We supply classroom kits to a large maker of school equipment, which reopens our price every January. It wants a small two-wheeled robot kit that runs by itself and avoids obstacles, for pupils to solder and build.

1. Volume is 20,000 kits a year.
2. Materials and our labour cost at most 12 US dollars a kit without cells, and 3% less each following year.
3. Ready to run, it is at most 150 mm long, 135 mm wide and 80 mm high, and weighs at most 260 g with cells.
4. It runs on two AA cells (3 V), which are changed without tools. Normal running takes no more than 0.39 W.
5. On a level floor it runs at 0.12 to 0.20 m/s, so that pupils can watch what it does.
6. It notices a pale wall ahead or at either front corner, at a distance that the pupil sets between 30 and 100 mm. It then backs off, turns and goes on.
7. It is used indoors on flat desks and hard floors, and crosses joints 1 mm high, forwards and backwards. The wheels must not catch on a wall as it turns beside one.
8. A hand pressing down on top with 50 N breaks nothing. Nor does a wheel held still with its motor on.
9. The school's programmer has a 6-pin plug at 2.54 mm pitch, pushed on with up to 15 N.
10. Pupils solder the electronics. After that, hand tools are enough to build the robot and to exchange a drive.
11. How a fast motor turns a slow wheel is one of the lessons, so pupils must be able to open that drive and put it together again.
12. We mould plastics and press rubber. Our moulds take at most two side slides, and our board line etches copper on one side only.

**Design reasoning**

**What the floor and the hand ask for**

I take 235 g with cells, or 2.3 N. To climb a 1 mm joint, a wheel of 34.5 mm radius needs its load times a lever of √(2 × 34.5 × 1 − 1²) = 8.2 mm. That is 19 mN m for the pair, or about 10 mN m each. Rolling on the level takes less.

The hard cases come from people. A wheel held still loads its gears with the full stall torque, and 50 N on top goes down through the top board, base, brackets, gearbox shells and shafts to the wheels, and partly to the tail.

**Wheels inside the outline**

Wheels outside a narrow body would catch on a wall in a turn. I put them in slots of a disc 121 mm across, with their mid-planes 80 mm apart. The stretched tyre clears the front end of its slot by about 1.5 mm. A nose lobe brings the base to 129.5 mm long and touches an obstacle straight ahead first.

The third support is a swivelling caster at the tail. A fixed roller would be simpler, but 61 mm behind the axle it would scrub sideways in every turn.

**Motors lengthwise, cells underneath**

Two 130-size motors set end to end across the robot would need only spur gears. From rear boss to shaft tip each takes 36.5 mm, so the pair takes 73 mm, and the wheel hubs leave 59 mm. Moving the wheels out would widen the base to about 133 of the 135 mm allowed and close the lane between the drives. Laid lengthwise, the motors leave 14.4 mm between the gearboxes for a board, three posts and the wiring. The price is one crown gear a side.

Cells on the deck would lie under the boards, which would have to come off to change them. I hang the holder below, where the cells unclip by hand. They are then only 2.8 mm off the floor on unstretched tyres.

**149 to 1**

Behind its transistor bridge the motor runs at about 6,750 rpm free. One crown stage of 10 to 32 and three stages of 10 to 36 give 3.2 × 3.6³ = 149. The wheel turns at 45 rpm, and a 69.1 mm tyre makes that 0.16 m/s. One stage fewer would give 0.59 m/s, far too fast.

The motor stalls at about 1.25 mN m. At 60% efficiency the wheel gets 1.25 × 149 × 0.6 ≈ 110 mN m, against the 10 needed. On a smooth floor a blocked tyre slips at about 1.15 N × 0.8 × 34.5 mm = 32 mN m, so only a hand stalls the drive.

At stall the last mesh carries 0.11 N m / 9 mm = 12 N. On 2.7 mm of common face at module 0.5, with a form factor of about 0.3, that is 30 MPa at the tooth root. Acetal gears run against PA6 ones at every mesh, so no teeth rub on their own plastic.

**A drive that opens**

A closed gearmotor is probably cheaper than this train. It cannot be opened, so I make the gears and buy only the motor. To keep the cost down, the same gears, shells and bracket serve left and right.

The case parts on the plane of the motor's axis, so both halves leave their moulds without slides. Everything stacks into the outer half. Two screws through the bracket close the case, and an elastic strap hooks on both halves and presses the motor home.

The output gear and its 7 mm shaft are one piece. The shaft runs in the outer shell, and a steel pin in its inner end runs in the other half.

**Where 50 N goes**

The top board rests on one tall post and on four lugs of the gearboxes. If the post took everything, its upper end of 19 mm² would see 50 / 19 = 2.6 MPa. The post stands 14 mm behind the axle, so the caster takes 50 × 14 / 61 = 11.5 N and each wheel 19 N. With the robot's weight that is 20 N, 11 mm outside the point where the shaft's flats begin. It bends the shaft there to just under 10 MPa. All 50 N over one wheel makes that about 24, and the notch at the flats can double it to 48, against acetal's yield of about 60.

The programmer's place is beside a rear lug, so its 15 N does not hang on the board alone.

**A nose that nods**

The motors weigh 34 g at 40 mm behind the axle, and the cells 46 g at 21 mm in front. That difference alone puts only about 7 g on the caster, so the robot nods when it reverses. I mould a skid under the nose, 46 mm ahead of the axle and lower than the cells. It lands first, with the cells still at least 1.7 mm clear.

A square end would then catch on a 1 mm joint as the robot backs over it. So the rear half of the skid's end slopes up 2 mm over 3 mm, or 34°. With the nose down and the wheels already on the joint, that becomes about 38° to the floor. The joint's edge pushes such a slope upward as long as friction stays below 1 / tan 38° = 1.3, and ABS on a desk or hard floor stays well below that. The front of the skid is square.

**Three boards that plug together**

Thirteen connections join the top board to the rest. As soldered leads they would be slow to build and would tie the drives in. Instead the top board plugs down by headers of 7, 4 and 2 pins onto a sensor board and a narrow interconnect board. All three are FR4, meant for copper on one side.

Emitters and phototransistors look 40° outward at each front corner. Three trimmers set the sensitivity of each side and the emitters' brightness.

This layout places the parts that fix heights and connections. The transistors, resistors, fuse and programming header still have to be placed in the circuit layout.

Starting both motors pulls the supply down to an estimated 2.4 V, so the microcontroller is the grade that works from 1.8 V. A resettable fuse holds 0.35 A and trips at 0.75 A.

**Thirteen plastic moulds, two rubber**

At 20,000 kits a year, moulding puts six posts and the skid into the base. A cut sheet would need a spacer and fixings for each. Base, wheels, brackets, shells and fork are ABS with about 1° of draft. The bracket needs one slide, and the strap and the caster fork two each. Both sizes of tyre are pressed in natural rubber and stretched on.

Motors, cell holder, pins, screws, connectors and electronic parts are bought.

**Leads, building and repair**

Each motor has two leads to a 2-way plug. The cells have a 3-way plug, which cannot enter a motor's socket. It passes up through a hole in the base, and its leads lie aft along the deck.

We press the pins and pinions before packing. The order is then:

1. Gearboxes, with brackets and wheels.
2. Caster and cell holder onto the base.
3. Drives lowered into the slots and screwed from below.
4. Interconnect board, plugs, sensor board and control board.

To exchange a drive, the pupil takes out the long screw, unplugs the control board and the motor, removes two screws from below and lifts the drive out with its wheel on.

**Check against the brief**

- Volume: met by choice of process; every made plastic or rubber part is moulded, at most two a kit or 40,000 a year, which one cavity can make.
- Cost: not costed; the 12 dollars, and 3% less each following year, must be shown before release. Shared left and right parts, one-sided boards and the moulded base serve it. The openable drive works against it.
- Size: met, at 136 × 121 × 69 mm with the caster trailing, of 150 × 135 × 80 allowed.
- Mass: estimated at 235 g, to be tested.
- Cells: met, two AA changed by hand from below.
- Power: estimated at 0.13 A × 3 V = 0.39 W, with no margin; to be tested.
- Speed: 0.16 m/s by calculation with the motors running free. Load and worn cells slow it. Below about 2.2 V it falls under the lower limit of 0.12, and the cells must be changed; to be tested.
- Sensing: to be tested. A thin chair leg dead ahead may stand between the two outward beams; the sensor board's holes for a third pair must then be used. The program that backs off and turns is still to be written.
- Joints: torque (110 mN m against 10) and the skid's clearance of 2.7 mm allow 1 mm going forwards. Backing while the nose is down, the skid is on the floor and meets the joint with its slope, 2 mm high against 1 mm. By calculation it rides up, which is to be tested. A ramp of more than about 3° stops the robot, because the skid meets it.
- Wheels beside a wall: met for the driven ones, which reach 57 mm from the disc's centre, against 60.5. The trailing roller reaches 6 mm behind the disc; whether it catches must be worked out, and the caster moved forward if so. At the front corners the sensors' sleeves stand about 1 mm further out than the base and can brush a wall, so the sensors must move inward.
- 50 N: stress is low in the post, but all 50 N over one wheel can bring its shaft to 48 MPa of about 60. With the hand at the top board's rear edge the caster bears 50 × 46.6 / 61 = 38 N, for which its fork is still to be calculated; the whole is to be tested.
- Held wheel: the gears are to be tested, once the last pinion's creep at 30 MPa is worked out. One stalled motor draws about 0.36 A, which will not reliably trip the fuse, so the pupil must switch off. The motor we buy must stand these 0.36 A × 3 V ≈ 1.1 W until the cells are flat, without softening the ABS round it or getting too hot to touch, which is to be tested.
- Programmer: the support is there; the header waits for the circuit layout.
- Hand tools and opening the drive: met, with screws, nuts, plugs and straps.
- Slides: met, two at most.
- One-sided copper: to be shown by the circuit layout.

One more weak spot: the bridges have no interlock. A program that turns on both inputs of one relies on the fuse alone. The current is then barely above the fuse's 0.75 A, so the transistors can burn a finger before it trips. The circuit needs an interlock that lets only one input of a bridge act, and the layout must find room for it.

The model that follows still has bridges without an interlock. We will not release the kit until that is put right, the cost is shown and the held motor has passed its test.

design.py (build123d, millimetres) builds the pieces and their assembly, and ends with product, the parts list, where each made piece names the folder of its shop programs. Its other words: bodies: what moves as one, the first standing still; joins: how the copies of a body hold; joints: a tree, each at 0 in the pose drawn; stops: copies that meet at the end of a range; couples: gears, screws, belts and cables; rolls: how it runs on the floor; cables: drawn only; order: each copy with the way it comes from, and how far; show: about six seconds of the product at work; along: threaded on before the wire is fixed; yearly: how many are made in a year; spec: the ratings, loads, sizes and flows of such a product; drives: what moves each axis. Part 1 of 2:

FILE: design.py
"""Two-wheeled obstacle-avoiding robot kit. +x is forward, +y the robot's left, the base's disc is centred over the origin."""

import math

from build123d import *


DRAFT, BORE_DRAFT = 1, 0.6
LEAN = math.tan(math.radians(DRAFT))
PIN_D = 2  # ISO 2338 dowels as layshafts; knurled pins in the output gears and the caster
PIN_RUN, PIN_SEAT, PIN_PRESS = PIN_D + 0.15, PIN_D + 0.05, PIN_D - 0.02
KNURL_H, KNURL_TEETH = 0.1, 12  # a straight knurl bites 0.1 into a hole of the pin's size
NO4_PILOT, NO4_CLEAR = 2.3, 3.2  # No. 4 (2.9) tapping screws
NO2_PILOT, NO2_CLEAR = 1.7, 2.4  # No. 2 (2.2) tapping screws
M25_CLEAR, M3_CLEAR = 2.8, 3.2
GRIP = 0.02  # by which contacts and strips squeeze their pins
ON_FLOOR = (Align.CENTER, Align.CENTER, Align.MIN)
HANGING = (Align.CENTER, Align.CENTER, Align.MAX)
SIDES = {"left": 1, "right": -1}

# Wheel and tyre: z is the axle and points outward
TYRE_D, WHEEL_W, TRACK = 68, 8, 80
AXLE_X, AXLE_Z = 1, TYRE_D / 2
RIM_R, RIM_T = 30.8, 2.4
BEAD_W, BEAD_H = 2, 0.6  # keeps the tyre on the rim
TYRE_STRETCH, TYRE_EDGE = 0.02, 0.5  # drawn as moulded, 2% under the rim; stretched on it is 69.1 across
LIP_W, LIP_DEEP = 1, 0.4  # the step round the rim's inner face
WEB_LOW, WEB_TOP, WINDOW_R = -1.8, 0.4, 24.5
SPOKES, SPOKE_ROOT_R, SPOKE_TIP_W = 5, 8.8, 4.2
BOSS_D, BOSS_TOP, BOSS_EDGE = 13, 2.4, 1.2
SCREW_WELL_D, SCREW_SEAT = 6, -1
HUB_D, HUB_END, SOCKET_FLOOR = 10.6, -10.5, -2.5
SHAFT_D, SHAFT_FLATS, SHAFT_PLAY = 7, 5, 0.1  # double-flat shaft of white hobby gearmotors
MARK_D, MARK_DEEP, SPOKE_MARK_R, TIP_MARK_D, TIP_MARK_R = 4, 0.1, 12, 3, 25  # ejector marks
SPOKE_ANGLE = {"left": -35, "right": -8}

# Base: z = 0 is its underside
BASE_Z, BASE_T, BASE_R, BASE_EDGE = 19, 3, 60.5, 0.6
DECK_Z = BASE_Z + BASE_T
NOSE_X, NOSE_R = 39, 30
SLOT_L, SLOT_W, SLOT_Y = 70, 13.5, 40.2  # the stretched tyre clears the front end by 1.5, and by 1 with all play taken up
WINDOW_L, WINDOW_W, WINDOW_X, WINDOW_Y = 9, 23, 43, 17.5
CORNER_R, ROOT_R = 1.5, 0.5
SPARE_D = 3
SPARE_HOLES = [(62, 11), (39.5, 35), (3, 53.7), (-5, 53.7), (-42.5, 39.5)]
REAR_HOLES = [(-43, 31), (-43, 23), (-49, 23)]
EJECTOR_MARKS = [(54.5, 17.5), (27, 50.3), (-27, 50.3), (-48, 33)]
NOSE_MARK_X = 63
LEAD_HOLE_X, LEAD_HOLE_L, LEAD_HOLE_W = -21.5, 6, 9  # passes the battery's plug
POST_D, MAIN_POST_D, POST_PILOT_L, POST_CORE, LEAD_IN = 5, 6, 7, 0.8, 0.3
MAIN_POST_GUIDE = 9  # a clear bore leads the long screw down to its pilot
# A skid under the nose stands lower than the cells. It lands first when the robot nods in reversing,
# and its square front stops at an edge that the cells would ride up on, so that the wheels can still back off
SKID_X, SKID_D, SKID_CORE, SKID_CLEAR = 47, 6, 3.2, 1.8  # on the stretched tyres it clears the floor by 2.7
SKID_SLOPE = 2  # the rise of its end's rear half, which rides up on joints in reversing

# Gearbox: the output axis is z and points outward, the shells part at z = 0
GEARBOX_Y = 16
CASE_H, CASE_NOSE, CASE_REAR, CASE_R, CASE_WALL = 22.4, 11.2, -28, 5, 1.2
OUTER_DEEP, INNER_DEEP = 10, 8.8
CRADLE_END, CRADLE_PLAY = -47, 0.1
EAR_X, EAR_D, EAR_T, EAR_HOLE = 13.2, 5.6, 1.3, 2.4
CASE_SCREW_X, CASE_SCREW_Y, CASE_BOSS_D, CASE_PILOT_L = -25, 6, 5, 7.4
PEG_AT, PEG_D, PEG_L, PEG_PLAY, PEG_BOSS_D = 8.2, 1.4, 2, 0.15, 3.4
HOOK_X, HOOK_L, HOOK_W, HOOK_H = -35, 3, 4, 0.8
LAYSHAFT_L, LAYSHAFT_ROOM, OUTPUT_PIN_L = 18, 0.6, 20
PIN_Z, PIN_BOSS_D, PIN_BOSS_TOP, PIN_FUNNEL = -7.9, 4.4, -5.2, 0.5
LAYSHAFT_Z = PIN_Z + LAYSHAFT_ROOM
# Lugs above and below the outer shell: the lower pair places the drive in the base, and the upper pair carries the control board
LUG_X, LUG_T, LUG_W, LUG_PLAY, LUG_POCKET_DRAFT = (2.5, -44), 1.6, 2.5, 0.15, 12
BEARING_D, BEARING_H = 9.6, 1.6
STRAP_W, STRAP_T, STRAP_END, STRAP_RING_D = 8, 1, -32, 14
STRAP_STRETCH = 0.4  # the strap is moulded short, and so presses the motor home

# Gears, module 0.5: 10 to 32 at the crown, then three times 10 to 36, in all 149 to 1
MODULE, PRESSURE, BACKLASH, SHIFT = 0.5, math.radians(20), 0.08, 0.3
PINION_N, CROWN_N, GEAR_N = 10, 32, 36
STAGE, CROWN_STAGE = GEAR_N / PINION_N, CROWN_N / PINION_N
LAYSHAFT_X = -MODULE * (PINION_N + GEAR_N) / 2
GEAR_HUB_D, GEAR_FOOT = 3.7, PIN_BOSS_TOP + 0.05
CROWN_RADII = (7.8, 8.3, 8.9)
CROWN_LOW, CROWN_ROOT, CROWN_TIP, CROWN_TOP = -4.6, -3.3, -2.2, 1.2
IDLER_LOW, IDLER_STEP, IDLER_TOP = -1.7, -0.2, 5.45  # each stack of gears floats by 0.4
CLUSTER_FOOT, CLUSTER_LOW, CLUSTER_STEP, CLUSTER_TOP = 1.3, 3.5, 5, 8.55
OUTPUT_LOW, OUTPUT_TOP, COLLAR_D, COLLAR_TOP = 5.7, 8.4, 9, 8.7
SHAFT_END = TRACK / 2 + SOCKET_FLOOR - GEARBOX_Y
FLATS_L, SHAFT_PILOT_L = 8.5, 8.6
MOTOR_PINION_L, MOTOR_PINION_Z, MOTOR_PINION_BORE = 3.6, 5.9, 1.98
# The gears' pin gates keep their vestiges off the thrust faces: on pads that run free, or sunk where a neighbour passes close
GATES, GATE_RING_R, GATE_PAD_D, GATE_WELL_W, GATE_SUNK = 3, 4.5, 1.4, 2, 0.6

# 130-size motor: z is its shaft, from the front face
MOTOR_D, MOTOR_FLATS, CAN_L, END_CAP_L = 20, 15, 20, 5
MOTOR_L = CAN_L + END_CAP_L
MOTOR_BOSS_D, MOTOR_BOSS_L, REAR_BOSS_D, REAR_BOSS_L = 6, 1.6, 10, 2
MOTOR_SHAFT_D, MOTOR_SHAFT_OUT = 2, 9.5
TAG_X, TAG_Z, TAG_L, TAG_W, TAG_T = 5.4, -23, 2.2, 2, 0.3
STRAP_BACK = CASE_REAR - MOTOR_L + STRAP_STRETCH

# Motor bracket: y is up from the base, z outward from the gearbox
UPRIGHT_W, UPRIGHT_H, UPRIGHT_T = 9, 22, 4
FOOT_L, FOOT_H, FOOT_W, FOOT_FLOOR, FOOT_GAP, FOOT_SLOPE = 26, 4, 7.4, 2.4, 7.4, 0.5
FOOT_SCREW_X, FOOT_SCREW_Z = 9, 3.8  # the screws grip the foot's 4, and their points stand out of it
BRACKET_X, BRACKET_Y = AXLE_X + CASE_SCREW_X, GEARBOX_Y + OUTER_DEEP

# Caster, under the tail
CASTER_X, TRAIL = -50, 10  # a driver passes the roller to the bolt's head
ROLLER_D, ROLLER_W, ROLLER_HUB_D, ROLLER_HUB_W = 13, 6, 8.4, 6.8
ROLLER_WEB, ROLLER_NAVE_D, ROLLER_RIM_T, ROLLER_STRETCH = 1.6, 4.2, 1, 0.03
# The bolt is drawn tight on a flanged steel bush, on which the fork turns with 0.3 of end play; both flanges press the base with 12 MPa at 0.3 N m
BUSH_D, BUSH_BORE, BUSH_L, BUSH_FLANGE_D, BUSH_FLANGE = 4.5, 3.1, 4.5, 8, 0.5
LOCK_NUT_FLANGE_D, LOCK_NUT_H, LOCK_NUT_SUNK = 8, 4.6, 1
FORK_FRONT, FORK_REAR, FORK_W, FORK_ROOM, FORK_PLATE, FORK_EYE_R = 4.5, -12.7, 10, 7.1, 1.8, 2.4
FORK_BORE, FORK_COLLAR_D, FORK_COLLAR = BUSH_D + 0.2, 7.6, 1.9
FORK_TOP = BASE_Z - BUSH_FLANGE - FORK_COLLAR
ROLLER_DROP = FORK_TOP - ROLLER_D / 2

# Holder for two AA cells (IEC LR6), hung under the base: z = 0 is its back. The cells clear the floor by 2.8, and by 1.7 with the skid down
HOLDER_X, HOLDER_L, HOLDER_W, HOLDER_H, HOLDER_R = 22, 58, 32, 15, 5
HOLDER_END, HOLDER_BACK, HOLDER_SCREW_X = 1.5, 1.4, 9.5
CELL_D, CELL_L, CELL_X, CELL_ROOM, CELL_MOUTH = 14.3, 50.3, 7.7, 14.6, 13
BAY_Z = -HOLDER_BACK - CELL_ROOM / 2
CELL_Z = BAY_Z - (math.sqrt(CELL_ROOM ** 2 - CELL_MOUTH ** 2) - math.sqrt(CELL_D ** 2 - CELL_MOUTH ** 2)) / 2  # the cells lie on the bays' lips
STUD_D, STUD_HEAD_D, STUD_HEAD, STUD_PIP, STUD_OUT = 2.4, 5, 0.3, 0.9, 1
SPRING_WIRE, SPRING_R, SPRING_TURNS, SPRING_EYE_D = 0.5, 2.1, 3, 3.5
SPRING_L = HOLDER_L - 2 * HOLDER_END - STUD_HEAD - STUD_PIP - CELL_L
LINK_W, LINK_T, STUD_TAIL_D = 5, 0.4, 3.6

# Boards. A place on a board is (across to the right, back from its front edge)
BOARD_T, BOARD_W, PITCH, LEAD_HOLE = 1.6, 64.5, 2.54, 1
CONTROL_L, CONTROL_FRONT, CONTROL_TOP = 68.6, 23, 49
SENSOR_L, SENSOR_FRONT, SENSOR_TOP, SENSOR_CORNER = 32.6, 50.2, 32, 6.4
LUG_REACH = CONTROL_TOP - BOARD_T - AXLE_Z
# The interconnect board, back from the control board's front: it lies round the main post and narrows between the motors' straps
LINK_BOARD_W, LINK_TAIL_W, LINK_BOARD_SPAN, LINK_TAPER, LINK_POST_HOLE = 13.2, 11.4, (10.5, 74.5), (44, 46), 7
LINK_BOARD_TOP = SENSOR_TOP
HOLE_ROW, HOLE_SPAN = 2.8, 26
MAIN_SCREW = (0, 36)
CONTROL_HOLES = [(-HOLE_SPAN, HOLE_ROW), (0, HOLE_ROW), (HOLE_SPAN, HOLE_ROW), (0, 19.4), MAIN_SCREW, (0, 52.5)]
SENSOR_AHEAD = SENSOR_FRONT - CONTROL_FRONT
SENSOR_SCREWS = [(a, HOLE_ROW + SENSOR_AHEAD) for a in (-HOLE_SPAN, 0, HOLE_SPAN)]
LINK_SCREWS = [CONTROL_HOLES[3], CONTROL_HOLES[5]]
SENSOR_PLUG, MOTOR_PLUG, POWER_PLUG = (-13, 2.4), (0, 12.5), (0, 58)
SENSOR_SOCKET = (SENSOR_PLUG[0], SENSOR_PLUG[1] + SENSOR_AHEAD)
JUMPERS = [(-28.4, 35.6), (13.3, 2.4)]
CHIP_AT, SWITCH_AT, GROUND_PIN_AT, PROGRAMMER_AT = (-18.4, 33.1), (19.4, 58.2), (-10.1, 65), (-22.75, 62.8)
TRIMMERS = [(-22.2, 13.8), (18.6, 13.8), (14, 25.4)]
LAMP_AT = (4.3, 24.2)
RECEIVER_AT, EMITTER_AT, AIM = (24.1, 4.1), (28.2, 8.1), 40
THIRD_PAIR_HOLES = [(-3.8, 5.1), (-1.3, 5.1), (1.3, 5.1), (3.8, 5.1), (-7.7, 10.1), (0.1, 10.6), (-12.9, 14.3), (-7.7, 15.2),
                    (-10.4, 16.7), (-2.4, 16.4), (2.7, 16.4), (-12.9, 19.1), (-7.5, 19.5), (-2.4, 19.5)]
SPARE_LEAD_HOLE = 0.8
# Sockets for the leads (place, ways, turn): left motor, right motor, and battery, whose third way keeps its plug out of theirs
LEAD_SOCKETS = [((-3.2, 64), 2, -90), ((3.2, 64), 2, 90), ((0, 71.5), 3, 0)]
WIRE_D = 1.2

# Electronic parts that stand on the boards: z = 0 is the board's top
TAIL = 3
POST_W, POST_L, STRIP_H = 0.64, 11.5, 2.5  # 2.54 mm pin header
SOCKET_H, CONTACT_W, CONTACT_L, CONTACT_SUNK = 13.5, 1.3, 6, 0.5
PH_PITCH, PH_END, PH_DEEP, PH_ROW, PH_H, PH_MATED_H = 2, 1.95, 4.5, 1.7, 6, 8  # JST PH, top entry
PH_WALL, PH_FLOOR, PH_KEY, PH_PLAY, PH_PIN, PH_PIN_TOP, PH_HOLE = 0.5, 1.2, 1, 0.1, 0.5, 5.4, 0.8
CRIMP_W, CRIMP_LOW, CRIMP_TOP = 1.4, 1.8, 7
CAP_H = 6.6
DIP_PINS, DIP_ROWS, DIP_SOCKET_W, DIP_SOCKET_H = 10, 7.62, 10, 3.8  # DIP-20
CHIP_W, CHIP_H, CHIP_Z, LEG_T, LEG_W, LEG_TIP_W, LEG_END = 6.4, 3.3, 4.1, 0.25, 1.4, 0.5, 1.4
SWITCH_L, SWITCH_W, SWITCH_H, SWITCH_SHEET, SWITCH_WAFER_Z, SWITCH_WAFER_T = 12.6, 5, 7.6, 0.4, 1.2, 1.2
SWITCH_THROW, KNOB_W, KNOB_TOP = 3, 3, 13.4
SWITCH_SEAM, SWITCH_NOTCH_W, SWITCH_NOTCH_PITCH = 0.2, 1.6, 4.8
TRIM_W, TRIM_L, TRIM_LOW, TRIM_HIGH, TRIM_LEG, ROTOR_D, ROTOR_H, ROTOR_FLAT = 6.6, 7, 2.2, 4.7, 2.5, 6.2, 2.4, 2.6
TRIM_LEGS = [(-TRIM_LEG, -TRIM_LEG), (0, TRIM_LEG), (TRIM_LEG, -TRIM_LEG)]
LENS_D, LENS_L, FLANGE_D, FLANGE_L, LED_LEAD = 3, 5.2, 3.8, 1, 0.5  # T-1 (3 mm) package
EYE_Z, EYE_OUT, LAMP_Z = 2.3, 4.6, 6
SLEEVE_T, SLEEVE_BACK, SLEEVE_L = 0.3, 0.8, 6.8


def row(count, at=(0, 0), pitch=PITCH):
    """Places in a row across a board."""
    return [(at[0] + (k - (count - 1) / 2) * pitch, at[1]) for k in range(count)]


def flat(places):
    """Places on a board as x and y of its piece."""
    return [(a, -back) for a, back in places]


def both_sides(points):
    return [(x, s * y) for x, y in points for s in (1, -1)]


def polar(radius, angle):
    return radius * math.cos(angle), radius * math.sin(angle)


def eye_holes(at, side):
    """The two lead holes of an emitter or receiver, the inner one first; side is 1 on the board's right."""
    across, back = polar(PITCH / 2, math.radians(AIM))
    return [(side * (at[0] + k * across), at[1] + k * back) for k in (-1, 1)]


CHIP_HOLES = [(CHIP_AT[0] + s * DIP_ROWS / 2, CHIP_AT[1] - s * d) for s in (-1, 1) for d, _ in row(DIP_PINS)]
SWITCH_HOLES = row(3, SWITCH_AT, SWITCH_THROW)
SWITCH_LUGS = row(2, SWITCH_AT, SWITCH_L - SWITCH_SHEET)
TRIMMER_HOLES = [[(a + x, back - y) for x, y in TRIM_LEGS] for a, back in TRIMMERS]
LAMP_HOLES = [(LAMP_AT[0], LAMP_AT[1] + d) for d, _ in row(2)]
LEAD_SOCKET_HOLES = [[(a + x, back - y) for x, y in (polar(d, math.radians(turn)) for d, _ in row(ways, pitch=PH_PITCH))] for (a, back), ways, turn in LEAD_SOCKETS]
LEAD_WAYS = [holes[k] for holes in LEAD_SOCKET_HOLES for k in (0, -1)]
POSTS = [*[((SENSOR_FRONT - back, -a), POST_D, SENSOR_TOP, NO2_PILOT, 0) for a, back in SENSOR_SCREWS],
         *[((CONTROL_FRONT - back, -a), POST_D, LINK_BOARD_TOP, NO2_PILOT, 0) for a, back in LINK_SCREWS],
         ((CONTROL_FRONT - MAIN_SCREW[1], 0), MAIN_POST_D, CONTROL_TOP, NO4_PILOT, MAIN_POST_GUIDE)]
FOOT_SCREWS = both_sides([(BRACKET_X + s * FOOT_SCREW_X, BRACKET_Y + FOOT_SCREW_Z) for s in (1, -1)])
HOLDER_SCREWS = [(HOLDER_X + s * HOLDER_SCREW_X, 0) for s in (1, -1)]
CASE_SCREWS = both_sides([(CASE_SCREW_X, CASE_SCREW_Y)])
PEGS = both_sides([(PEG_AT, PEG_AT)])


# ---------------------------------------------------------------- base, wheels, brackets

def make_base():
    with BuildPart() as base:
        with BuildSketch():
            Circle(BASE_R)
            with Locations((NOSE_X, 0)):
                Circle(NOSE_R)
        extrude(amount=BASE_T, taper=DRAFT)
        fillet(base.edges().group_by(Axis.Z)[-1], BASE_EDGE)
        with BuildSketch():
            with Locations(both_sides([(0, SLOT_Y)])):
                RectangleRounded(SLOT_L, SLOT_W, CORNER_R)
            with Locations(both_sides([(WINDOW_X, WINDOW_Y)])):
                RectangleRounded(WINDOW_L, WINDOW_W, CORNER_R)
            with Locations((LEAD_HOLE_X, 0)):
                RectangleRounded(LEAD_HOLE_L, LEAD_HOLE_W, CORNER_R)
        extrude(amount=BASE_T, taper=-DRAFT, mode=Mode.SUBTRACT)
        with BuildSketch():
            with Locations(both_sides(SPARE_HOLES + REAR_HOLES)):
                Circle(SPARE_D / 2)
            with Locations(FOOT_SCREWS):
                Circle(NO4_CLEAR / 2)
            with Locations(HOLDER_SCREWS):
                Circle(M25_CLEAR / 2)
            with Locations((CASTER_X, 0)):
                Circle(M3_CLEAR / 2)
        extrude(amount=BASE_T, mode=Mode.SUBTRACT)
        # A seat for the caster's nut, and pockets for the gearboxes' lugs
        with BuildSketch(Plane.XY.offset(BASE_T - LOCK_NUT_SUNK)), Locations((CASTER_X, 0)):
            Circle(LOCK_NUT_FLANGE_D / 2 + LEAD_IN)
        extrude(amount=LOCK_NUT_SUNK, taper=-DRAFT, mode=Mode.SUBTRACT)
        with BuildSketch(Plane.XY.offset(AXLE_Z - LUG_REACH - BASE_Z)):
            with Locations(both_sides([(AXLE_X + x, GEARBOX_Y + LUG_W / 2) for x in LUG_X])):
                RectangleRounded(LUG_T + 2 * LUG_PLAY, LUG_W + 2 * LUG_PLAY, 2 * LUG_PLAY)
        extrude(amount=BASE_T, taper=-LUG_POCKET_DRAFT, mode=Mode.SUBTRACT)
        # The skid, cored from below
        skid_end = Plane.XY.offset(SKID_CLEAR - BASE_Z)
        with BuildSketch(skid_end), Locations((SKID_X, 0)):
            Circle(SKID_D / 2)
        extrude(amount=BASE_Z - SKID_CLEAR, taper=-DRAFT)
        fillet(base.edges(Select.LAST).filter_by(GeomType.CIRCLE).sort_by(Axis.Z)[-1], ROOT_R)
        with BuildSketch(skid_end), Locations((SKID_X, 0)):
            Circle(SKID_CORE / 2)
        extrude(amount=BASE_Z - SKID_CLEAR, taper=BORE_DRAFT, mode=Mode.SUBTRACT)
        # The slope starts at the middle of the skid's end and rises toward the rear
        with BuildSketch(Plane.XZ), Locations((SKID_X, SKID_CLEAR - BASE_Z)):
            Polygon((-SKID_D, 2 * SKID_SLOPE), (-SKID_D, -SKID_SLOPE), (SKID_D / 2, -SKID_SLOPE), align=None)
        extrude(amount=SKID_D, both=True, mode=Mode.SUBTRACT)
        with BuildSketch(Plane.XY.offset(BASE_T)):
            with Locations(both_sides(EJECTOR_MARKS) + [(NOSE_MARK_X, 0)]):
                Circle(MARK_D / 2)
        extrude(amount=-MARK_DEEP, mode=Mode.SUBTRACT)
        # Posts for the boards, piloted from above and cored from below
        for at, d, board_top, pilot, guide in POSTS:
            top = board_top - BOARD_T - BASE_Z
            with BuildSketch(Plane.XY.offset(top)), Locations(at):
                Circle(d / 2)
            extrude(amount=BASE_T - top, taper=-DRAFT)
            fillet(base.edges(Select.LAST).filter_by(GeomType.CIRCLE).sort_by(Axis.Z)[0], ROOT_R)
            mouth = top - guide
            if guide:
                with BuildSketch(Plane.XY.offset(mouth)), Locations(at):
                    Circle(NO4_CLEAR / 2)
                extrude(amount=guide, taper=-BORE_DRAFT, mode=Mode.SUBTRACT)
            with BuildSketch(Plane.XY.offset(mouth)), Locations(at):
                Circle(pilot / 2)
            extrude(amount=-POST_PILOT_L - 1, taper=BORE_DRAFT, mode=Mode.SUBTRACT)
            with Locations((*at, mouth)):
                CounterSinkHole(pilot / 2, pilot / 2 + LEAD_IN, depth=2 * LEAD_IN, counter_sink_angle=90)
            with BuildSketch(), Locations(at):
                Circle((pilot + POST_CORE) / 2)
            extrude(amount=mouth - POST_PILOT_L, taper=DRAFT, mode=Mode.SUBTRACT)
    return base.part


def double_flat(d, flats):
    with BuildSketch(mode=Mode.PRIVATE) as section:
        Circle(d / 2)
        Rectangle(d, flats, mode=Mode.INTERSECT)
    return section.sketch


def make_wheel():
    half, inside = WHEEL_W / 2, RIM_R - RIM_T
    with BuildPart() as wheel:
        with BuildSketch(Plane.XZ) as section:
            Polygon((0, WEB_TOP), (0, WEB_LOW), (inside - 0.2, WEB_LOW), (inside, -half), (RIM_R - LIP_W - LIP_DEEP, -half),
                    (RIM_R - LIP_W, LIP_DEEP - half), (RIM_R - half * LEAN, LIP_DEEP - half),
                    (RIM_R, -BEAD_W / 2 - BEAD_H), (RIM_R + BEAD_H, -BEAD_W / 2), (RIM_R + BEAD_H, BEAD_W / 2),
                    (RIM_R, BEAD_W / 2 + BEAD_H), (RIM_R - half * LEAN, half), (inside, half), (inside - 0.3, WEB_TOP), align=None)
            fillet(section.vertices().filter_by(lambda v: inside - 0.5 < v.X < inside + 0.1), 0.5)
        revolve(axis=Axis.Z)
        # Windows between the points of the star
        with BuildSketch(Plane.XY.offset(WEB_LOW)) as windows:
            Circle(WINDOW_R)
            tip = math.asin(SPOKE_TIP_W / 2 / WINDOW_R)
            root = Vector(polar(SPOKE_ROOT_R, math.pi / SPOKES))
            end = root + (Vector(polar(WINDOW_R, tip)) - root) * 1.1
            with PolarLocations(0, SPOKES):
                Polygon((0, 0), (root.X, -root.Y), (end.X, -end.Y), (end.X, end.Y), (root.X, root.Y), align=None, mode=Mode.SUBTRACT)
            fillet(windows.vertices(), 0.5)
        extrude(amount=WEB_TOP - WEB_LOW, mode=Mode.SUBTRACT)
        with BuildSketch(Plane.XY.offset(WEB_TOP)):
            Circle(BOSS_D / 2)
        extrude(amount=BOSS_TOP - WEB_TOP, taper=3 * DRAFT)
        fillet(wheel.edges().filter_by_position(Axis.Z, BOSS_TOP - 0.01, BOSS_TOP + 0.01).filter_by(GeomType.CIRCLE).sort_by(SortBy.RADIUS)[0], BOSS_EDGE)
        with BuildSketch(Plane.XY.offset(WEB_LOW)):
            Circle(HUB_D / 2)
        extrude(amount=HUB_END - WEB_LOW, taper=DRAFT)
        fillet(wheel.edges(Select.LAST).filter_by(GeomType.CIRCLE).sort_by(Axis.Z)[-1], ROOT_R)
        extrude(Plane.XY.offset(SOCKET_FLOOR) * double_flat(SHAFT_D - SHAFT_PLAY, SHAFT_FLATS), amount=HUB_END - SOCKET_FLOOR, taper=-BORE_DRAFT, mode=Mode.SUBTRACT)
        chamfer(wheel.faces().sort_by(Axis.Z)[0].inner_wires()[0].edges(), LEAD_IN)
        with BuildSketch(Plane.XY.offset(SCREW_SEAT)):
            Circle(SCREW_WELL_D / 2)
        extrude(amount=BOSS_TOP - SCREW_SEAT, taper=-DRAFT, mode=Mode.SUBTRACT)
        Hole(NO4_CLEAR / 2)
        with BuildSketch(Plane.XY.offset(WEB_LOW)):
            for radius, d in ((SPOKE_MARK_R, MARK_D), (TIP_MARK_R, TIP_MARK_D)):
                with PolarLocations(radius, SPOKES):
                    Circle(d / 2)
        extrude(amount=MARK_DEEP, mode=Mode.SUBTRACT)
    return wheel.part


def make_tyre():
    half, bore = WHEEL_W / 2, RIM_R * (1 - TYRE_STRETCH)
    lead_in = half - (RIM_R - bore)
    with BuildPart() as tyre:
        with BuildSketch(Plane.XZ) as section:
            Polygon((bore, -lead_in), (RIM_R, -half), (TYRE_D / 2, -half), (TYRE_D / 2, half), (RIM_R, half), (bore, lead_in), (bore, BEAD_W / 2 + BEAD_H),
                    (bore + BEAD_H, BEAD_W / 2), (bore + BEAD_H, -BEAD_W / 2), (bore, -BEAD_W / 2 - BEAD_H), align=None)
            fillet(section.vertices().group_by(Axis.X)[-1], TYRE_EDGE)
        revolve(axis=Axis.Z)
    return tyre.part


def make_bracket():
    """Symmetric, so that one moulding serves both sides."""
    with BuildPart() as bracket:
        with BuildSketch():
            gap, end = FOOT_GAP / 2, FOOT_L / 2
            Polygon((-end, -1), (end, -1), (end, FOOT_H), (gap + FOOT_SLOPE, FOOT_H), (gap, FOOT_FLOOR), (-gap, FOOT_FLOOR),
                    (-gap - FOOT_SLOPE, FOOT_H), (-end, FOOT_H), align=None)
        extrude(amount=FOOT_W, taper=DRAFT)
        with BuildSketch() as upright:
            Rectangle(UPRIGHT_W, UPRIGHT_H, align=(Align.CENTER, Align.MIN))
            fillet(upright.vertices().group_by(Axis.Y)[-1], CORNER_R)
        extrude(amount=UPRIGHT_T, taper=DRAFT)
        split(bisect_by=Plane.ZX, keep=Keep.TOP)
        with Locations([(0, AXLE_Z - DECK_Z + y) for _, y in CASE_SCREWS]):
            Hole(NO2_CLEAR / 2)
        with Locations(Plane.XZ), Locations([(s * FOOT_SCREW_X, FOOT_SCREW_Z) for s in (1, -1)]):
            CounterSinkHole(NO4_PILOT / 2, NO4_PILOT / 2 + 0.3, counter_sink_angle=90)
    return bracket.part


# ---------------------------------------------------------------- gearbox

def case_outline(inset):
    with BuildSketch(mode=Mode.PRIVATE) as outline:
        with Locations(((CASE_NOSE + CASE_REAR) / 2, 0)):
            Rectangle(CASE_NOSE - CASE_REAR - 2 * inset, CASE_H - 2 * inset)
        fillet(outline.vertices().group_by(Axis.X)[-1], CASE_R - inset)
    return outline.sketch


def shell_body(deep, way):
    """What both shells share: gear tray, motor cradle, strap hook, ear and bosses. way: 1 above the parting, -1 below."""
    cradle_flat = MOTOR_FLATS / 2 + CRADLE_PLAY + CASE_WALL
    with BuildPart(mode=Mode.PRIVATE) as shell:
        extrude(case_outline(0), amount=way * deep, taper=DRAFT)
        fillet(shell.edges().group_by(Axis.Z)[-1 if way > 0 else 0].filter_by(lambda e: e.center().X > CASE_REAR + 1), 0.8)
        extrude(case_outline(CASE_WALL), amount=way * (deep - CASE_WALL), taper=DRAFT, mode=Mode.SUBTRACT)
        fillet(shell.edges().filter_by(lambda e: abs(e.center().Z - way * (deep - CASE_WALL)) < 0.01 and e.bounding_box().size.Z < 0.01), 0.3)
        # The cradle's open end and the face that the motor bears on lean for the mould
        cradle = extrude(Plane.YZ.offset(CRADLE_END) * double_flat(CASE_H - 0.2, 2 * cradle_flat - 0.02), amount=CASE_REAR - CRADLE_END + CASE_WALL / 2, mode=Mode.PRIVATE)
        cradle = split(cradle, Plane((0, 0, 0), z_dir=(0, 0, way)), mode=Mode.PRIVATE)
        add(split(cradle, Plane((CRADLE_END + 0.01, 0, 0), z_dir=(1, 0, -way * LEAN)), mode=Mode.PRIVATE))
        room = extrude(Plane.YZ.offset(CRADLE_END) * double_flat(MOTOR_D + 2 * CRADLE_PLAY, MOTOR_FLATS + 2 * CRADLE_PLAY), amount=MOTOR_L, mode=Mode.PRIVATE)
        add(split(room, Plane((CASE_REAR, 0, way * MOTOR_FLATS / 2), z_dir=(-1, 0, -way * LEAN)), mode=Mode.PRIVATE), mode=Mode.SUBTRACT)
        with BuildSketch(Plane.XZ):
            Polygon((HOOK_X - HOOK_L, way * (cradle_flat - 0.1)), (HOOK_X, way * (cradle_flat - 0.1)),
                    (HOOK_X, way * (cradle_flat + HOOK_H)), (HOOK_X - 0.8, way * (cradle_flat + HOOK_H)), align=None)
        extrude(amount=HOOK_W / 2, both=True)
        with BuildSketch():
            with Locations((EAR_X, 0)):
                Circle(EAR_D / 2)
                Rectangle(EAR_X - CASE_NOSE + CASE_WALL / 2, EAR_D, align=(Align.MAX, Align.CENTER))
                Circle(EAR_HOLE / 2, mode=Mode.SUBTRACT)
        extrude(amount=way * EAR_T)
        with BuildSketch():
            with Locations(CASE_SCREWS):
                Circle(CASE_BOSS_D / 2)
            with Locations(PEGS):
                Circle(PEG_BOSS_D / 2)
        extrude(amount=way * (deep - CASE_WALL), taper=-BORE_DRAFT)
        with Locations((CASE_REAR, 0, 0)):
            Cylinder(MOTOR_BOSS_D / 2 + CRADLE_PLAY / 2, 4 * CASE_WALL, rotation=(0, 90, 0), mode=Mode.SUBTRACT)
    return shell.part


def make_outer_shell():
    with BuildPart() as shell:
        add(shell_body(OUTER_DEEP, 1))
        with BuildSketch(Plane.XY.offset(OUTER_DEEP)):
            Circle(BEARING_D / 2)
            with Locations((LAYSHAFT_X, 0)):
                Circle(PIN_BOSS_D / 2)
        extrude(amount=BEARING_H, taper=10)
        fillet(shell.edges().group_by(Axis.Z)[-1], ROOT_R)
        with BuildSketch():
            with Locations([(x, 0) for x in LUG_X]):
                Rectangle(LUG_T, 2 * LUG_REACH)
                Rectangle(LUG_T, CASE_H - CASE_WALL, mode=Mode.SUBTRACT)
        extrude(amount=LUG_W)
        with Locations(Plane.YX.offset(CASE_WALL - OUTER_DEEP)):
            CounterSinkHole(SHAFT_D / 2 + SHAFT_PLAY, SHAFT_D / 2 + 0.4, counter_sink_angle=90)
        # The layshaft is pressed to the floor of its seat, and stands square for the gears
        with Locations(Location((LAYSHAFT_X, 0, OUTER_DEEP - CASE_WALL), (180, 0, 0))):
            CounterSinkHole(PIN_PRESS / 2, PIN_PRESS / 2 + LEAD_IN, depth=LAYSHAFT_Z + LAYSHAFT_L + CASE_WALL - OUTER_DEEP, counter_sink_angle=90)
        with BuildSketch(Plane.XY.offset(OUTER_DEEP)), Locations(CASE_SCREWS):
            Circle(NO2_CLEAR / 2)
        extrude(amount=-OUTER_DEEP, taper=-BORE_DRAFT, mode=Mode.SUBTRACT)
        with BuildSketch(), Locations(PEGS):
            Circle((PEG_D + PEG_PLAY) / 2)
        extrude(amount=OUTER_DEEP - CASE_WALL, taper=BORE_DRAFT, mode=Mode.SUBTRACT)
        with Locations(Plane.YX), Locations([(y, x) for x, y in PEGS]):
            CounterSinkHole(PEG_D / 2, (PEG_D + PEG_PLAY) / 2 + LEAD_IN, depth=2 * LEAD_IN, counter_sink_angle=90)
    return shell.part


def make_inner_shell():
    floor = CASE_WALL - INNER_DEEP
    with BuildPart() as shell:
        add(shell_body(INNER_DEEP, -1))
        with BuildSketch(Plane.XY.offset(PIN_BOSS_TOP)), Locations((0, 0), (LAYSHAFT_X, 0)):
            Circle(PIN_BOSS_D / 2)
        extrude(amount=floor - PIN_BOSS_TOP, taper=-DRAFT)
        # The output pin runs in a through hole; the layshaft stands in a blind one. Funnels find both as the shell is closed
        for x, bore, end in ((0, PIN_RUN, -INNER_DEEP), (LAYSHAFT_X, PIN_SEAT, PIN_Z)):
            with Locations((x, 0, PIN_BOSS_TOP)):
                CounterSinkHole(bore / 2, bore / 2 + PIN_FUNNEL, depth=PIN_BOSS_TOP - end, counter_sink_angle=90)
        with Locations(CASE_SCREWS):
            CounterSinkHole(NO2_PILOT / 2, NO2_PILOT / 2 + 0.3, depth=CASE_PILOT_L, counter_sink_angle=90)
        with Locations(PEGS):
            Cylinder(PEG_D / 2, PEG_L, align=ON_FLOOR)
        chamfer(shell.edges().group_by(Axis.Z)[-1], 0.3)
    return shell.part


def make_strap():
    """Goes round the motor's end cap and hooks on both shells."""
    inside, back = MOTOR_FLATS / 2 + CRADLE_PLAY + CASE_WALL, STRAP_BACK
    with BuildPart() as strap:
        with BuildSketch(Plane.XZ) as profile:
            with Locations((STRAP_END, 0)):
                Rectangle(STRAP_END - back + STRAP_T, 2 * (inside + STRAP_T), align=(Align.MAX, Align.CENTER))
                Rectangle(STRAP_END - back, 2 * inside, align=(Align.MAX, Align.CENTER), mode=Mode.SUBTRACT)
            fillet(profile.vertices().group_by(Axis.X)[0], 2 * STRAP_T)
            fillet(profile.vertices().filter_by(lambda v: abs(v.X - back) < 0.01), STRAP_T)
        extrude(amount=STRAP_W / 2, both=True)
        with BuildSketch(Plane.YZ.offset(back)):
            Circle(STRAP_RING_D / 2)
        extrude(amount=-STRAP_T)
        with BuildSketch(Plane.YZ.offset(back)):
            Circle(REAR_BOSS_D / 2 + CRADLE_PLAY)
        extrude(amount=-STRAP_T, mode=Mode.SUBTRACT)
        with Locations((HOOK_X, 0, 0)):
            Box(HOOK_L + 0.5, HOOK_W + 0.4, 2 * CASE_H, align=(Align.MAX, Align.CENTER, Align.CENTER), mode=Mode.SUBTRACT)
    return strap.part


def half_tooth(teeth, shift, radius):
    """Half the angle that an involute tooth takes at a radius."""
    involute = lambda a: math.tan(a) - a
    pitch_r = MODULE * teeth / 2
    thick = MODULE * (math.pi / 2 + 2 * shift * math.tan(PRESSURE)) - BACKLASH / 2
    return thick / 2 / pitch_r + involute(PRESSURE) - involute(math.acos(min(1, pitch_r * math.cos(PRESSURE) / radius)))


def spur_outline(teeth):
    """Involute teeth, one of them on +x; pinions are shifted out and wheels in."""
    shift = SHIFT if teeth == PINION_N else -SHIFT
    pitch_r = MODULE * teeth / 2
    root, base, tip = pitch_r + MODULE * (shift - 1.25), pitch_r * math.cos(PRESSURE), pitch_r + MODULE * (shift + 1)
    with BuildSketch(mode=Mode.PRIVATE) as outline:
        with BuildLine():
            for k in range(teeth):
                mid = 2 * math.pi * k / teeth
                rising, falling = ([polar(r, mid + s * half_tooth(teeth, shift, r)) for r in (root, base, (base + tip) / 2, tip)] for s in (-1, 1))
                for flank in (rising, falling):
                    Line(flank[:2])
                    ThreePointArc(flank[1:])
                Line(rising[-1], falling[-1])
                ThreePointArc(falling[0], polar(root - 0.03, mid + math.pi / teeth), polar(root, mid + 2 * math.pi / teeth - half_tooth(teeth, shift, root)))
        make_face()
    return outline.sketch


def crown_section(radius):
    """A face gear's tooth at one radius is the rack that rolls on the pinion there."""
    rolling = radius / CROWN_STAGE
    slope = math.tan(math.acos(MODULE * PINION_N / 2 * math.cos(PRESSURE) / rolling))
    half = (math.pi / PINION_N - half_tooth(PINION_N, SHIFT, rolling)) * rolling - BACKLASH / 2
    foot, top = (half - (z + rolling) * slope for z in (CROWN_ROOT, CROWN_TIP))
    with BuildSketch(Plane.YZ.offset(radius), mode=Mode.PRIVATE) as section:
        Polygon((-foot, CROWN_ROOT), (foot, CROWN_ROOT), (top, CROWN_TIP), (-top, CROWN_TIP), align=None)
    return section.sketch


def make_motor_pinion():
    with BuildPart() as pinion:
        extrude(spur_outline(PINION_N), amount=MOTOR_PINION_L)
        Hole(MOTOR_PINION_BORE / 2)
        chamfer(pinion.faces().sort_by(Axis.Z)[0].inner_wires()[0].edges(), 0.3)
    return pinion.part


def make_crown_gear():
    with BuildPart() as crown:
        with Locations((0, 0, CROWN_LOW)):
            Cylinder(CROWN_RADII[-1] + 0.15, CROWN_ROOT - CROWN_LOW, align=ON_FLOOR)
            Cylinder(GEAR_HUB_D / 2, CROWN_LOW - GEAR_FOOT, align=HANGING)
            with PolarLocations(GATE_RING_R, GATES):
                Cylinder(GATE_PAD_D / 2, CROWN_LOW - GEAR_FOOT, align=HANGING)
        tooth = loft([crown_section(r) for r in CROWN_RADII], ruled=True, mode=Mode.PRIVATE)
        with PolarLocations(0, CROWN_N):
            add(tooth)
        extrude(Plane.XY.offset(CROWN_ROOT) * spur_outline(PINION_N), amount=CROWN_TOP - CROWN_ROOT)
        Hole(PIN_RUN / 2)
        chamfer(crown.faces().sort_by(Axis.Z)[-1].inner_wires()[0].edges(), LEAD_IN)
    return crown.part


def make_idler_gear():
    with BuildPart() as gear:
        extrude(Plane.XY.offset(IDLER_LOW) * spur_outline(GEAR_N), amount=IDLER_STEP - IDLER_LOW)
        extrude(Plane.XY.offset(IDLER_STEP) * spur_outline(PINION_N), amount=IDLER_TOP - IDLER_STEP)
        with BuildSketch(Plane.XY.offset(IDLER_LOW)):
            Circle(GEAR_HUB_D / 2)
        extrude(amount=GEAR_FOOT - IDLER_LOW, taper=BORE_DRAFT)
        # The bore is narrowest in the wheel, where the mould's two pins meet
        for end in (GEAR_FOOT, IDLER_TOP):
            with BuildSketch(Plane.XY.offset(IDLER_STEP)):
                Circle(PIN_RUN / 2)
            extrude(amount=end - IDLER_STEP, taper=-BORE_DRAFT, mode=Mode.SUBTRACT)
        with Locations((0, 0, IDLER_TOP)):
            CounterSinkHole(PIN_RUN / 2, PIN_RUN / 2 + LEAD_IN, depth=2 * LEAD_IN, counter_sink_angle=90)
        # The gate lies in a notch of the hub's end
        with Locations((0, 0, GEAR_FOOT)):
            Box(GEAR_HUB_D, GATE_WELL_W, GATE_SUNK, align=(Align.MIN, Align.CENTER, Align.MIN), mode=Mode.SUBTRACT)
    return gear.part


def make_cluster_gear():
    with BuildPart() as gear:
        extrude(Plane.XY.offset(CLUSTER_LOW) * spur_outline(GEAR_N), amount=CLUSTER_STEP - CLUSTER_LOW)
        extrude(Plane.XY.offset(CLUSTER_STEP) * spur_outline(PINION_N), amount=CLUSTER_TOP - CLUSTER_STEP)
        with Locations((0, 0, CLUSTER_LOW)):
            Cylinder(GEAR_HUB_D / 2, CLUSTER_LOW - CLUSTER_FOOT, align=HANGING)
            with PolarLocations(GATE_RING_R, GATES):
                Cylinder(GATE_PAD_D / 2, CLUSTER_LOW - CLUSTER_FOOT, align=HANGING)
        Hole(PIN_RUN / 2)
        chamfer(gear.faces().sort_by(Axis.Z)[-1].inner_wires()[0].edges(), LEAD_IN)
    return gear.part


def make_output_gear():
    """The last wheel and the wheel's shaft in one; a knurled pin is pressed into its inner end."""
    with BuildPart() as gear:
        extrude(Plane.XY.offset(OUTPUT_LOW) * spur_outline(GEAR_N), amount=OUTPUT_TOP - OUTPUT_LOW)
        with Locations((0, 0, OUTPUT_TOP)):
            Cylinder(COLLAR_D / 2, COLLAR_TOP - OUTPUT_TOP, align=ON_FLOOR)
        with BuildSketch(Plane.XY.offset(COLLAR_TOP)):
            Circle(SHAFT_D / 2)
        extrude(amount=SHAFT_END - COLLAR_TOP, taper=BORE_DRAFT)
        with BuildSketch(Plane.XY.offset(SHAFT_END)), Locations(both_sides([(0, (SHAFT_FLATS - SHAFT_PLAY + SHAFT_D) / 2)])):
            Rectangle(2 * SHAFT_D, SHAFT_D)
        extrude(amount=-FLATS_L, taper=BORE_DRAFT, mode=Mode.SUBTRACT)
        chamfer(gear.edges().group_by(Axis.Z)[-1], 0.3)
        with BuildSketch(Plane.XY.offset(SHAFT_END)):
            Circle(NO4_PILOT / 2)
        extrude(amount=-SHAFT_PILOT_L, taper=BORE_DRAFT, mode=Mode.SUBTRACT)
        with Locations(Plane.YX.offset(-OUTPUT_LOW)):
            CounterSinkHole(PIN_D / 2, PIN_D / 2 + LEAD_IN, depth=PIN_Z + OUTPUT_PIN_L - OUTPUT_LOW, counter_sink_angle=90)
        with Locations((0, 0, OUTPUT_LOW)), PolarLocations(GATE_RING_R, GATES):
            Cylinder(GATE_WELL_W / 2, GATE_SUNK, align=ON_FLOOR, mode=Mode.SUBTRACT)
    return gear.part


# ---------------------------------------------------------------- motor (bought)

def make_motor_can():
    with BuildPart() as can:
        extrude(double_flat(MOTOR_D, MOTOR_FLATS), amount=-CAN_L)
        fillet(can.edges().group_by(Axis.Z)[-1], 0.8)
        Cylinder(MOTOR_BOSS_D / 2, MOTOR_BOSS_L, align=ON_FLOOR)
        Hole(MOTOR_SHAFT_D / 2 + 0.02)
    return can.part


def make_motor_end_cap():
    with BuildPart() as cap:
        extrude(Plane.XY.offset(-CAN_L) * double_flat(MOTOR_D, MOTOR_FLATS), amount=-END_CAP_L)
        fillet(cap.edges().group_by(Axis.Z)[0], 0.8)
        with Locations((0, 0, -MOTOR_L)):
            Cylinder(REAR_BOSS_D / 2, REAR_BOSS_L, align=HANGING)
        with Locations((0, 0, -CAN_L)):
            Hole(MOTOR_SHAFT_D / 2 + 0.02, depth=END_CAP_L)
    return cap.part


def make_motor_shaft():
    return make_knurled_pin(0.1 - MOTOR_L, MOTOR_SHAFT_OUT, MOTOR_PINION_Z)


def make_motor_tag():
    with BuildPart() as tag:
        Box(TAG_T, TAG_L, TAG_W, align=(Align.CENTER, Align.MIN, Align.CENTER))
    return tag.part


# ---------------------------------------------------------------- caster

def make_caster_fork():
    """z = 0 is the top of its plate, and the collar bears on the bush's flange; the roller trails toward -x."""
    with BuildPart() as fork:
        with BuildSketch(Plane.XZ):
            with BuildLine():
                Polyline((FORK_FRONT, -FORK_PLATE), (FORK_FRONT, 0), (FORK_REAR, 0), (FORK_REAR, -FORK_PLATE))
                eye = Vector(-TRAIL, -ROLLER_DROP)
                rear, front = (eye + Vector(polar(FORK_EYE_R, math.radians(a))) for a in (180, 310))
                Line((FORK_REAR, -FORK_PLATE), rear)
                ThreePointArc(rear, eye + Vector(0, -FORK_EYE_R), front)
                Line(front, (FORK_FRONT, -FORK_PLATE))
            make_face()
        extrude(amount=FORK_W / 2, both=True)
        with BuildSketch(Plane.XY.offset(-FORK_PLATE)):
            Rectangle(4 * TRAIL, FORK_ROOM)
        extrude(amount=-FORK_TOP, taper=-BORE_DRAFT, mode=Mode.SUBTRACT)
        with BuildSketch():
            Circle(FORK_COLLAR_D / 2)
        extrude(amount=FORK_COLLAR, taper=DRAFT)
        with Locations((0, 0, FORK_COLLAR)):
            CounterSinkHole(FORK_BORE / 2, FORK_BORE / 2 + LEAD_IN, counter_sink_angle=90)
        with Locations(Plane.XZ), Locations((-TRAIL, -ROLLER_DROP)):
            Hole(PIN_D / 2)
    return fork.part


def make_caster_bush():
    """z = 0 is the flange's face on the base."""
    with BuildPart() as bush:
        Cylinder(BUSH_FLANGE_D / 2, BUSH_FLANGE, align=HANGING)
        Cylinder(BUSH_D / 2, BUSH_L, align=HANGING)
        Hole(BUSH_BORE / 2)
    return bush.part


def make_roller_hub():
    rim, inner = ROLLER_HUB_D / 2, ROLLER_HUB_D / 2 - ROLLER_RIM_T
    with BuildPart() as hub:
        with BuildSketch(Plane.XZ):
            Polygon((PIN_RUN / 2, 0), (rim, 0), (rim - 0.05, ROLLER_W / 2), (inner, ROLLER_W / 2), (inner - 0.05, ROLLER_W / 2 - ROLLER_WEB / 2),
                    (ROLLER_NAVE_D / 2, ROLLER_W / 2 - ROLLER_WEB / 2), (ROLLER_NAVE_D / 2 - 0.05, ROLLER_HUB_W / 2), (PIN_RUN / 2, ROLLER_HUB_W / 2), align=None)
            mirror(about=Plane.XZ)
        revolve(axis=Axis.Z)
    return hub.part


def make_roller_tyre():
    with BuildPart() as tyre:
        Cylinder(ROLLER_D / 2, ROLLER_W)
        fillet(tyre.edges().filter_by(GeomType.CIRCLE), 2 * TYRE_EDGE)
        Hole(ROLLER_HUB_D / 2 * (1 - ROLLER_STRETCH))
        chamfer(tyre.edges(Select.LAST).filter_by(GeomType.CIRCLE).filter_by(lambda e: e.radius < ROLLER_HUB_D / 2 and e.is_closed), 0.3)
    return tyre.part


# ---------------------------------------------------------------- battery holder and cells (bought)

def make_holder():
    room = HOLDER_L - 2 * HOLDER_END
    with BuildPart() as holder:
        Box(HOLDER_W, HOLDER_L, HOLDER_H, align=HANGING)
        fillet(holder.edges().filter_by(Axis.Y).group_by(Axis.Z)[0], HOLDER_R)
        with BuildSketch(Plane.XZ), Locations(row(2, (0, BAY_Z), 2 * CELL_X)):
            Circle(CELL_ROOM / 2)
            Rectangle(CELL_ROOM, CELL_ROOM / 2, align=(Align.CENTER, Align.MIN))
            Rectangle(CELL_MOUTH, HOLDER_H, align=(Align.CENTER, Align.MAX))
        extrude(amount=room / 2, both=True, mode=Mode.SUBTRACT)
        with Locations((0, 0, BAY_Z - CELL_ROOM / 4)):
            Box(HOLDER_W, room, HOLDER_H, align=HANGING, mode=Mode.SUBTRACT)
        with Locations(Plane.XZ), Locations(row(2, (0, CELL_Z), 2 * CELL_X)):
            Hole(STUD_D / 2)
        with Locations(Plane.XY.offset(-HOLDER_BACK).rotated((180, 0, 0))), Locations(row(2, pitch=2 * HOLDER_SCREW_X)):
            CounterSinkHole(M25_CLEAR / 2, 2.8, counter_sink_angle=90)
    return holder.part


def make_holder_stud():
    """A contact rivet; z = 0 is the inside of the holder's end wall."""
    with BuildPart() as stud:
        Cylinder(STUD_HEAD_D / 2, STUD_HEAD, align=ON_FLOOR)
        Cylinder(SPRING_EYE_D / 2 + GRIP, STUD_PIP, align=ON_FLOOR)
        Cylinder(STUD_D / 2, HOLDER_END + LINK_T, align=HANGING)
        with Locations((0, 0, -HOLDER_END - LINK_T)):
            Cylinder(STUD_TAIL_D / 2, STUD_OUT - LINK_T, align=HANGING)
    return stud.part


def make_holder_spring():
    """Drawn as the cell squeezes it; it is 6.5 long when free."""
    rise = SPRING_L - SPRING_WIRE - 0.02
    with BuildPart() as spring:
        with BuildLine() as coil:
            Helix(rise / SPRING_TURNS, rise, SPRING_R, center=(0, 0, SPRING_WIRE / 2 + 0.02))
        with BuildSketch(Plane(coil.line @ 0, z_dir=coil.line % 0)):
            Circle(SPRING_WIRE / 2)
        sweep(is_frenet=True)
        # The closed end coil, which the rivet grips
        with BuildSketch():
            Circle(STUD_HEAD_D / 2)
            Circle(SPRING_EYE_D / 2, mode=Mode.SUBTRACT)
        extrude(amount=SPRING_WIRE - 0.1)
    return spring.part


def make_holder_link():
    with BuildPart() as link:
        with BuildSketch():
            SlotCenterToCenter(2 * CELL_X, LINK_W)
            with Locations(row(2, pitch=2 * CELL_X)):
                Circle(STUD_D / 2, mode=Mode.SUBTRACT)
        extrude(amount=LINK_T)
    return link.part


def make_cell():
    with BuildPart() as cell:
        Cylinder(CELL_D / 2, CELL_L - 1.2, align=ON_FLOOR)
        chamfer(cell.edges().filter_by(GeomType.CIRCLE), 0.4)
        Cylinder(2.55, CELL_L, align=ON_FLOOR)
    return cell.part


# ---------------------------------------------------------------- boards

CONTROL_OUTLINE = [(-BOARD_W / 2, 0), (-BOARD_W / 2, CONTROL_L), (BOARD_W / 2, CONTROL_L), (BOARD_W / 2, 0)]
SENSOR_OUTLINE = [(SENSOR_CORNER - BOARD_W / 2, 0), (-BOARD_W / 2, SENSOR_CORNER), (-BOARD_W / 2, SENSOR_L),
                  (BOARD_W / 2, SENSOR_L), (BOARD_W / 2, SENSOR_CORNER), (BOARD_W / 2 - SENSOR_CORNER, 0)]

LINK_EDGE = [(LINK_BOARD_W / 2, LINK_BOARD_SPAN[0]), (LINK_BOARD_W / 2, LINK_TAPER[0]), (LINK_TAIL_W / 2, LINK_TAPER[1]), (LINK_TAIL_W / 2, LINK_BOARD_SPAN[1])]
LINK_OUTLINE = [(-a, back) for a, back in LINK_EDGE] + LINK_EDGE[::-1]


def drilled(outline, *holes):
    with BuildSketch(mode=Mode.PRIVATE) as board:
        Polygon(*flat(outline), align=None)
        for d, places in holes:
            with Locations(flat(places)):
                Circle(d / 2, mode=Mode.SUBTRACT)
    return board.sketch


def make_control_board():
    leads = [*row(7, SENSOR_PLUG), *row(4, MOTOR_PLUG), *row(2, POWER_PLUG), *row(2, JUMPERS[0]), *row(2, JUMPERS[1]),
             *CHIP_HOLES, *SWITCH_HOLES, *SWITCH_LUGS, GROUND_PIN_AT]
    with BuildPart() as board:
        extrude(drilled(CONTROL_OUTLINE, (NO4_CLEAR, CONTROL_HOLES), (LEAD_HOLE, leads)), amount=BOARD_T)
    return board.part


def make_sensor_board():
    leads = [*row(7, SENSOR_SOCKET), *sum(TRIMMER_HOLES, []), *LAMP_HOLES,
             *[p for at in (RECEIVER_AT, EMITTER_AT) for side in (1, -1) for p in eye_holes(at, side)]]
    with BuildPart() as board:
        extrude(drilled(SENSOR_OUTLINE, (NO2_CLEAR, SENSOR_SCREWS), (LEAD_HOLE, leads), (SPARE_LEAD_HOLE, THIRD_PAIR_HOLES)), amount=BOARD_T)
    return board.part


def make_interconnect_board():
    with BuildPart() as board:
        extrude(drilled(LINK_OUTLINE, (NO2_CLEAR, LINK_SCREWS), (LINK_POST_HOLE, [MAIN_SCREW]), (PH_HOLE, sum(LEAD_SOCKET_HOLES, [])),
                        (LEAD_HOLE, row(4, MOTOR_PLUG) + row(2, POWER_PLUG))), amount=BOARD_T)
    return board.part


# ---------------------------------------------------------------- electronic parts (bought)

def make_header(ways):
    with BuildPart() as strip:
        with BuildSketch():
            with Locations(row(ways)):
                Rectangle(PITCH, PITCH - 0.8)
                Rectangle(PITCH - 0.8, PITCH)
                Rectangle(POST_W - GRIP, POST_W - GRIP, mode=Mode.SUBTRACT)
        extrude(amount=STRIP_H)
    return strip.part


def make_header_pin():
    with BuildPart() as pin:
        Box(POST_W, POST_W, POST_L, align=HANGING)
        chamfer(pin.edges().group_by(Axis.Z)[0], 0.2)
    return pin.part


def make_socket(ways):
    with BuildPart() as socket:
        Box(ways * PITCH + 0.4, PITCH, SOCKET_H, align=ON_FLOOR)
        with Locations(row(ways)):
            Box(POST_W, POST_W / 2, SOCKET_H, align=ON_FLOOR, mode=Mode.SUBTRACT)
            with Locations((0, 0, SOCKET_H)):
                Box(CONTACT_W, CONTACT_W, CONTACT_L + CONTACT_SUNK, align=HANGING, mode=Mode.SUBTRACT)
    return socket.part


def make_socket_contact():
    with BuildPart() as contact:
        with Locations((0, 0, SOCKET_H - CONTACT_SUNK)):
            Box(POST_W, POST_W / 2, SOCKET_H - CONTACT_SUNK + TAIL, align=HANGING)
            Box(CONTACT_W, CONTACT_W, CONTACT_L, align=HANGING)
            Box(POST_W - GRIP, POST_W, CONTACT_L - 0.4, align=HANGING, mode=Mode.SUBTRACT)
    return contact.part


def ph_outline(ways, inset):
    """The pins lie along x, and the key is toward -y."""
    with BuildSketch(mode=Mode.PRIVATE) as outline:
        with Locations((0, PH_DEEP / 2 - PH_ROW)):
            Rectangle((ways - 1) * PH_PITCH + 2 * (PH_END - inset), PH_DEEP - 2 * inset)
    return outline.sketch


def make_lead_socket(ways):
    with BuildPart() as socket:
        extrude(ph_outline(ways, 0), amount=PH_H)
        extrude(Plane.XY.offset(PH_FLOOR) * ph_outline(ways, PH_WALL), amount=PH_H, mode=Mode.SUBTRACT)
        with Locations((0, -PH_ROW, PH_FLOOR)):
            Box(PH_KEY + 2 * PH_PLAY, 3 * PH_WALL, PH_H, align=ON_FLOOR, mode=Mode.SUBTRACT)
        with Locations(row(ways, pitch=PH_PITCH)):
            Box(PH_PIN, PH_PIN, PH_FLOOR, align=ON_FLOOR, mode=Mode.SUBTRACT)
    return socket.part


def make_lead_socket_pin():
    with BuildPart() as pin:
        with Locations((0, 0, PH_PIN_TOP)):
            Box(PH_PIN, PH_PIN, PH_PIN_TOP + TAIL, align=HANGING)
        chamfer(pin.edges().group_by(Axis.Z)[-1], 0.15)
    return pin.part


def make_lead_plug(ways):
    """In its socket's frame."""
    with BuildPart() as plug:
        extrude(Plane.XY.offset(PH_FLOOR) * ph_outline(ways, PH_WALL + PH_PLAY), amount=PH_H - PH_FLOOR)
        chamfer(plug.edges().group_by(Axis.Z)[0], LEAD_IN)
        extrude(Plane.XY.offset(PH_H) * ph_outline(ways, 0), amount=PH_MATED_H - PH_H)
        with Locations((0, -PH_ROW, PH_H)):
            Box(PH_KEY, PH_WALL + 2 * PH_PLAY, PH_H - CRIMP_LOW, align=(Align.CENTER, Align.MIN, Align.MAX))
        with Locations((0, 0, PH_MATED_H)), Locations(row(ways, pitch=PH_PITCH)):
            Box(CRIMP_W, CRIMP_W, PH_MATED_H - CRIMP_LOW, align=HANGING, mode=Mode.SUBTRACT)
            Box(PH_HOLE, PH_HOLE, PH_MATED_H, align=HANGING, mode=Mode.SUBTRACT)
    return plug.part


def make_plug_contact():
    with BuildPart() as contact:
        with Locations((0, 0, CRIMP_LOW)):
            Box(CRIMP_W, CRIMP_W, CRIMP_TOP - CRIMP_LOW, align=ON_FLOOR)
            Box(PH_PIN - GRIP, PH_PIN, PH_H - CRIMP_LOW, align=ON_FLOOR, mode=Mode.SUBTRACT)
    return contact.part


def make_jumper_cap():
    with BuildPart() as cap:
        Box(2 * PITCH, PITCH, CAP_H, align=ON_FLOOR)
        with Locations((0, PITCH / 2, CAP_H)):
            Box(2 * PITCH, 1, 0.5, align=HANGING, mode=Mode.SUBTRACT)
        with Locations(row(2)):
            Box(POST_W - GRIP, POST_W - GRIP, POST_L - TAIL - STRIP_H, align=ON_FLOOR, mode=Mode.SUBTRACT)
    return cap.part


def make_ground_pin():
    with BuildPart() as pin:
        Cylinder(0.7, 3, align=ON_FLOOR)
        Cylinder(LEAD_HOLE / 2 - 0.05, TAIL, align=HANGING)
        chamfer(pin.edges().group_by(Axis.Z)[-1], 0.2)
    return pin.part


def make_chip_socket():
    with BuildPart() as socket:
        Box(DIP_SOCKET_W, DIP_PINS * PITCH + 0.4, DIP_SOCKET_H, align=ON_FLOOR)
        with Locations((0, 0, DIP_SOCKET_H)):
            Box(DIP_ROWS - 3, DIP_PINS * PITCH + 0.4, 1.5, align=HANGING, mode=Mode.SUBTRACT)
        with GridLocations(DIP_ROWS, PITCH, 2, DIP_PINS):
            Box(1, LEG_W, DIP_SOCKET_H, align=ON_FLOOR, mode=Mode.SUBTRACT)
    return socket.part


def make_chip_contact():
    with BuildPart() as contact:
        Box(1, LEG_W, DIP_SOCKET_H - 0.3, align=ON_FLOOR)
        Box(LEG_T, POST_W, TAIL, align=HANGING)
        with Locations((0, 0, LEG_END - 0.2)):
            Box(LEG_T - GRIP, LEG_TIP_W - GRIP, DIP_SOCKET_H, align=ON_FLOOR, mode=Mode.SUBTRACT)
    return contact.part
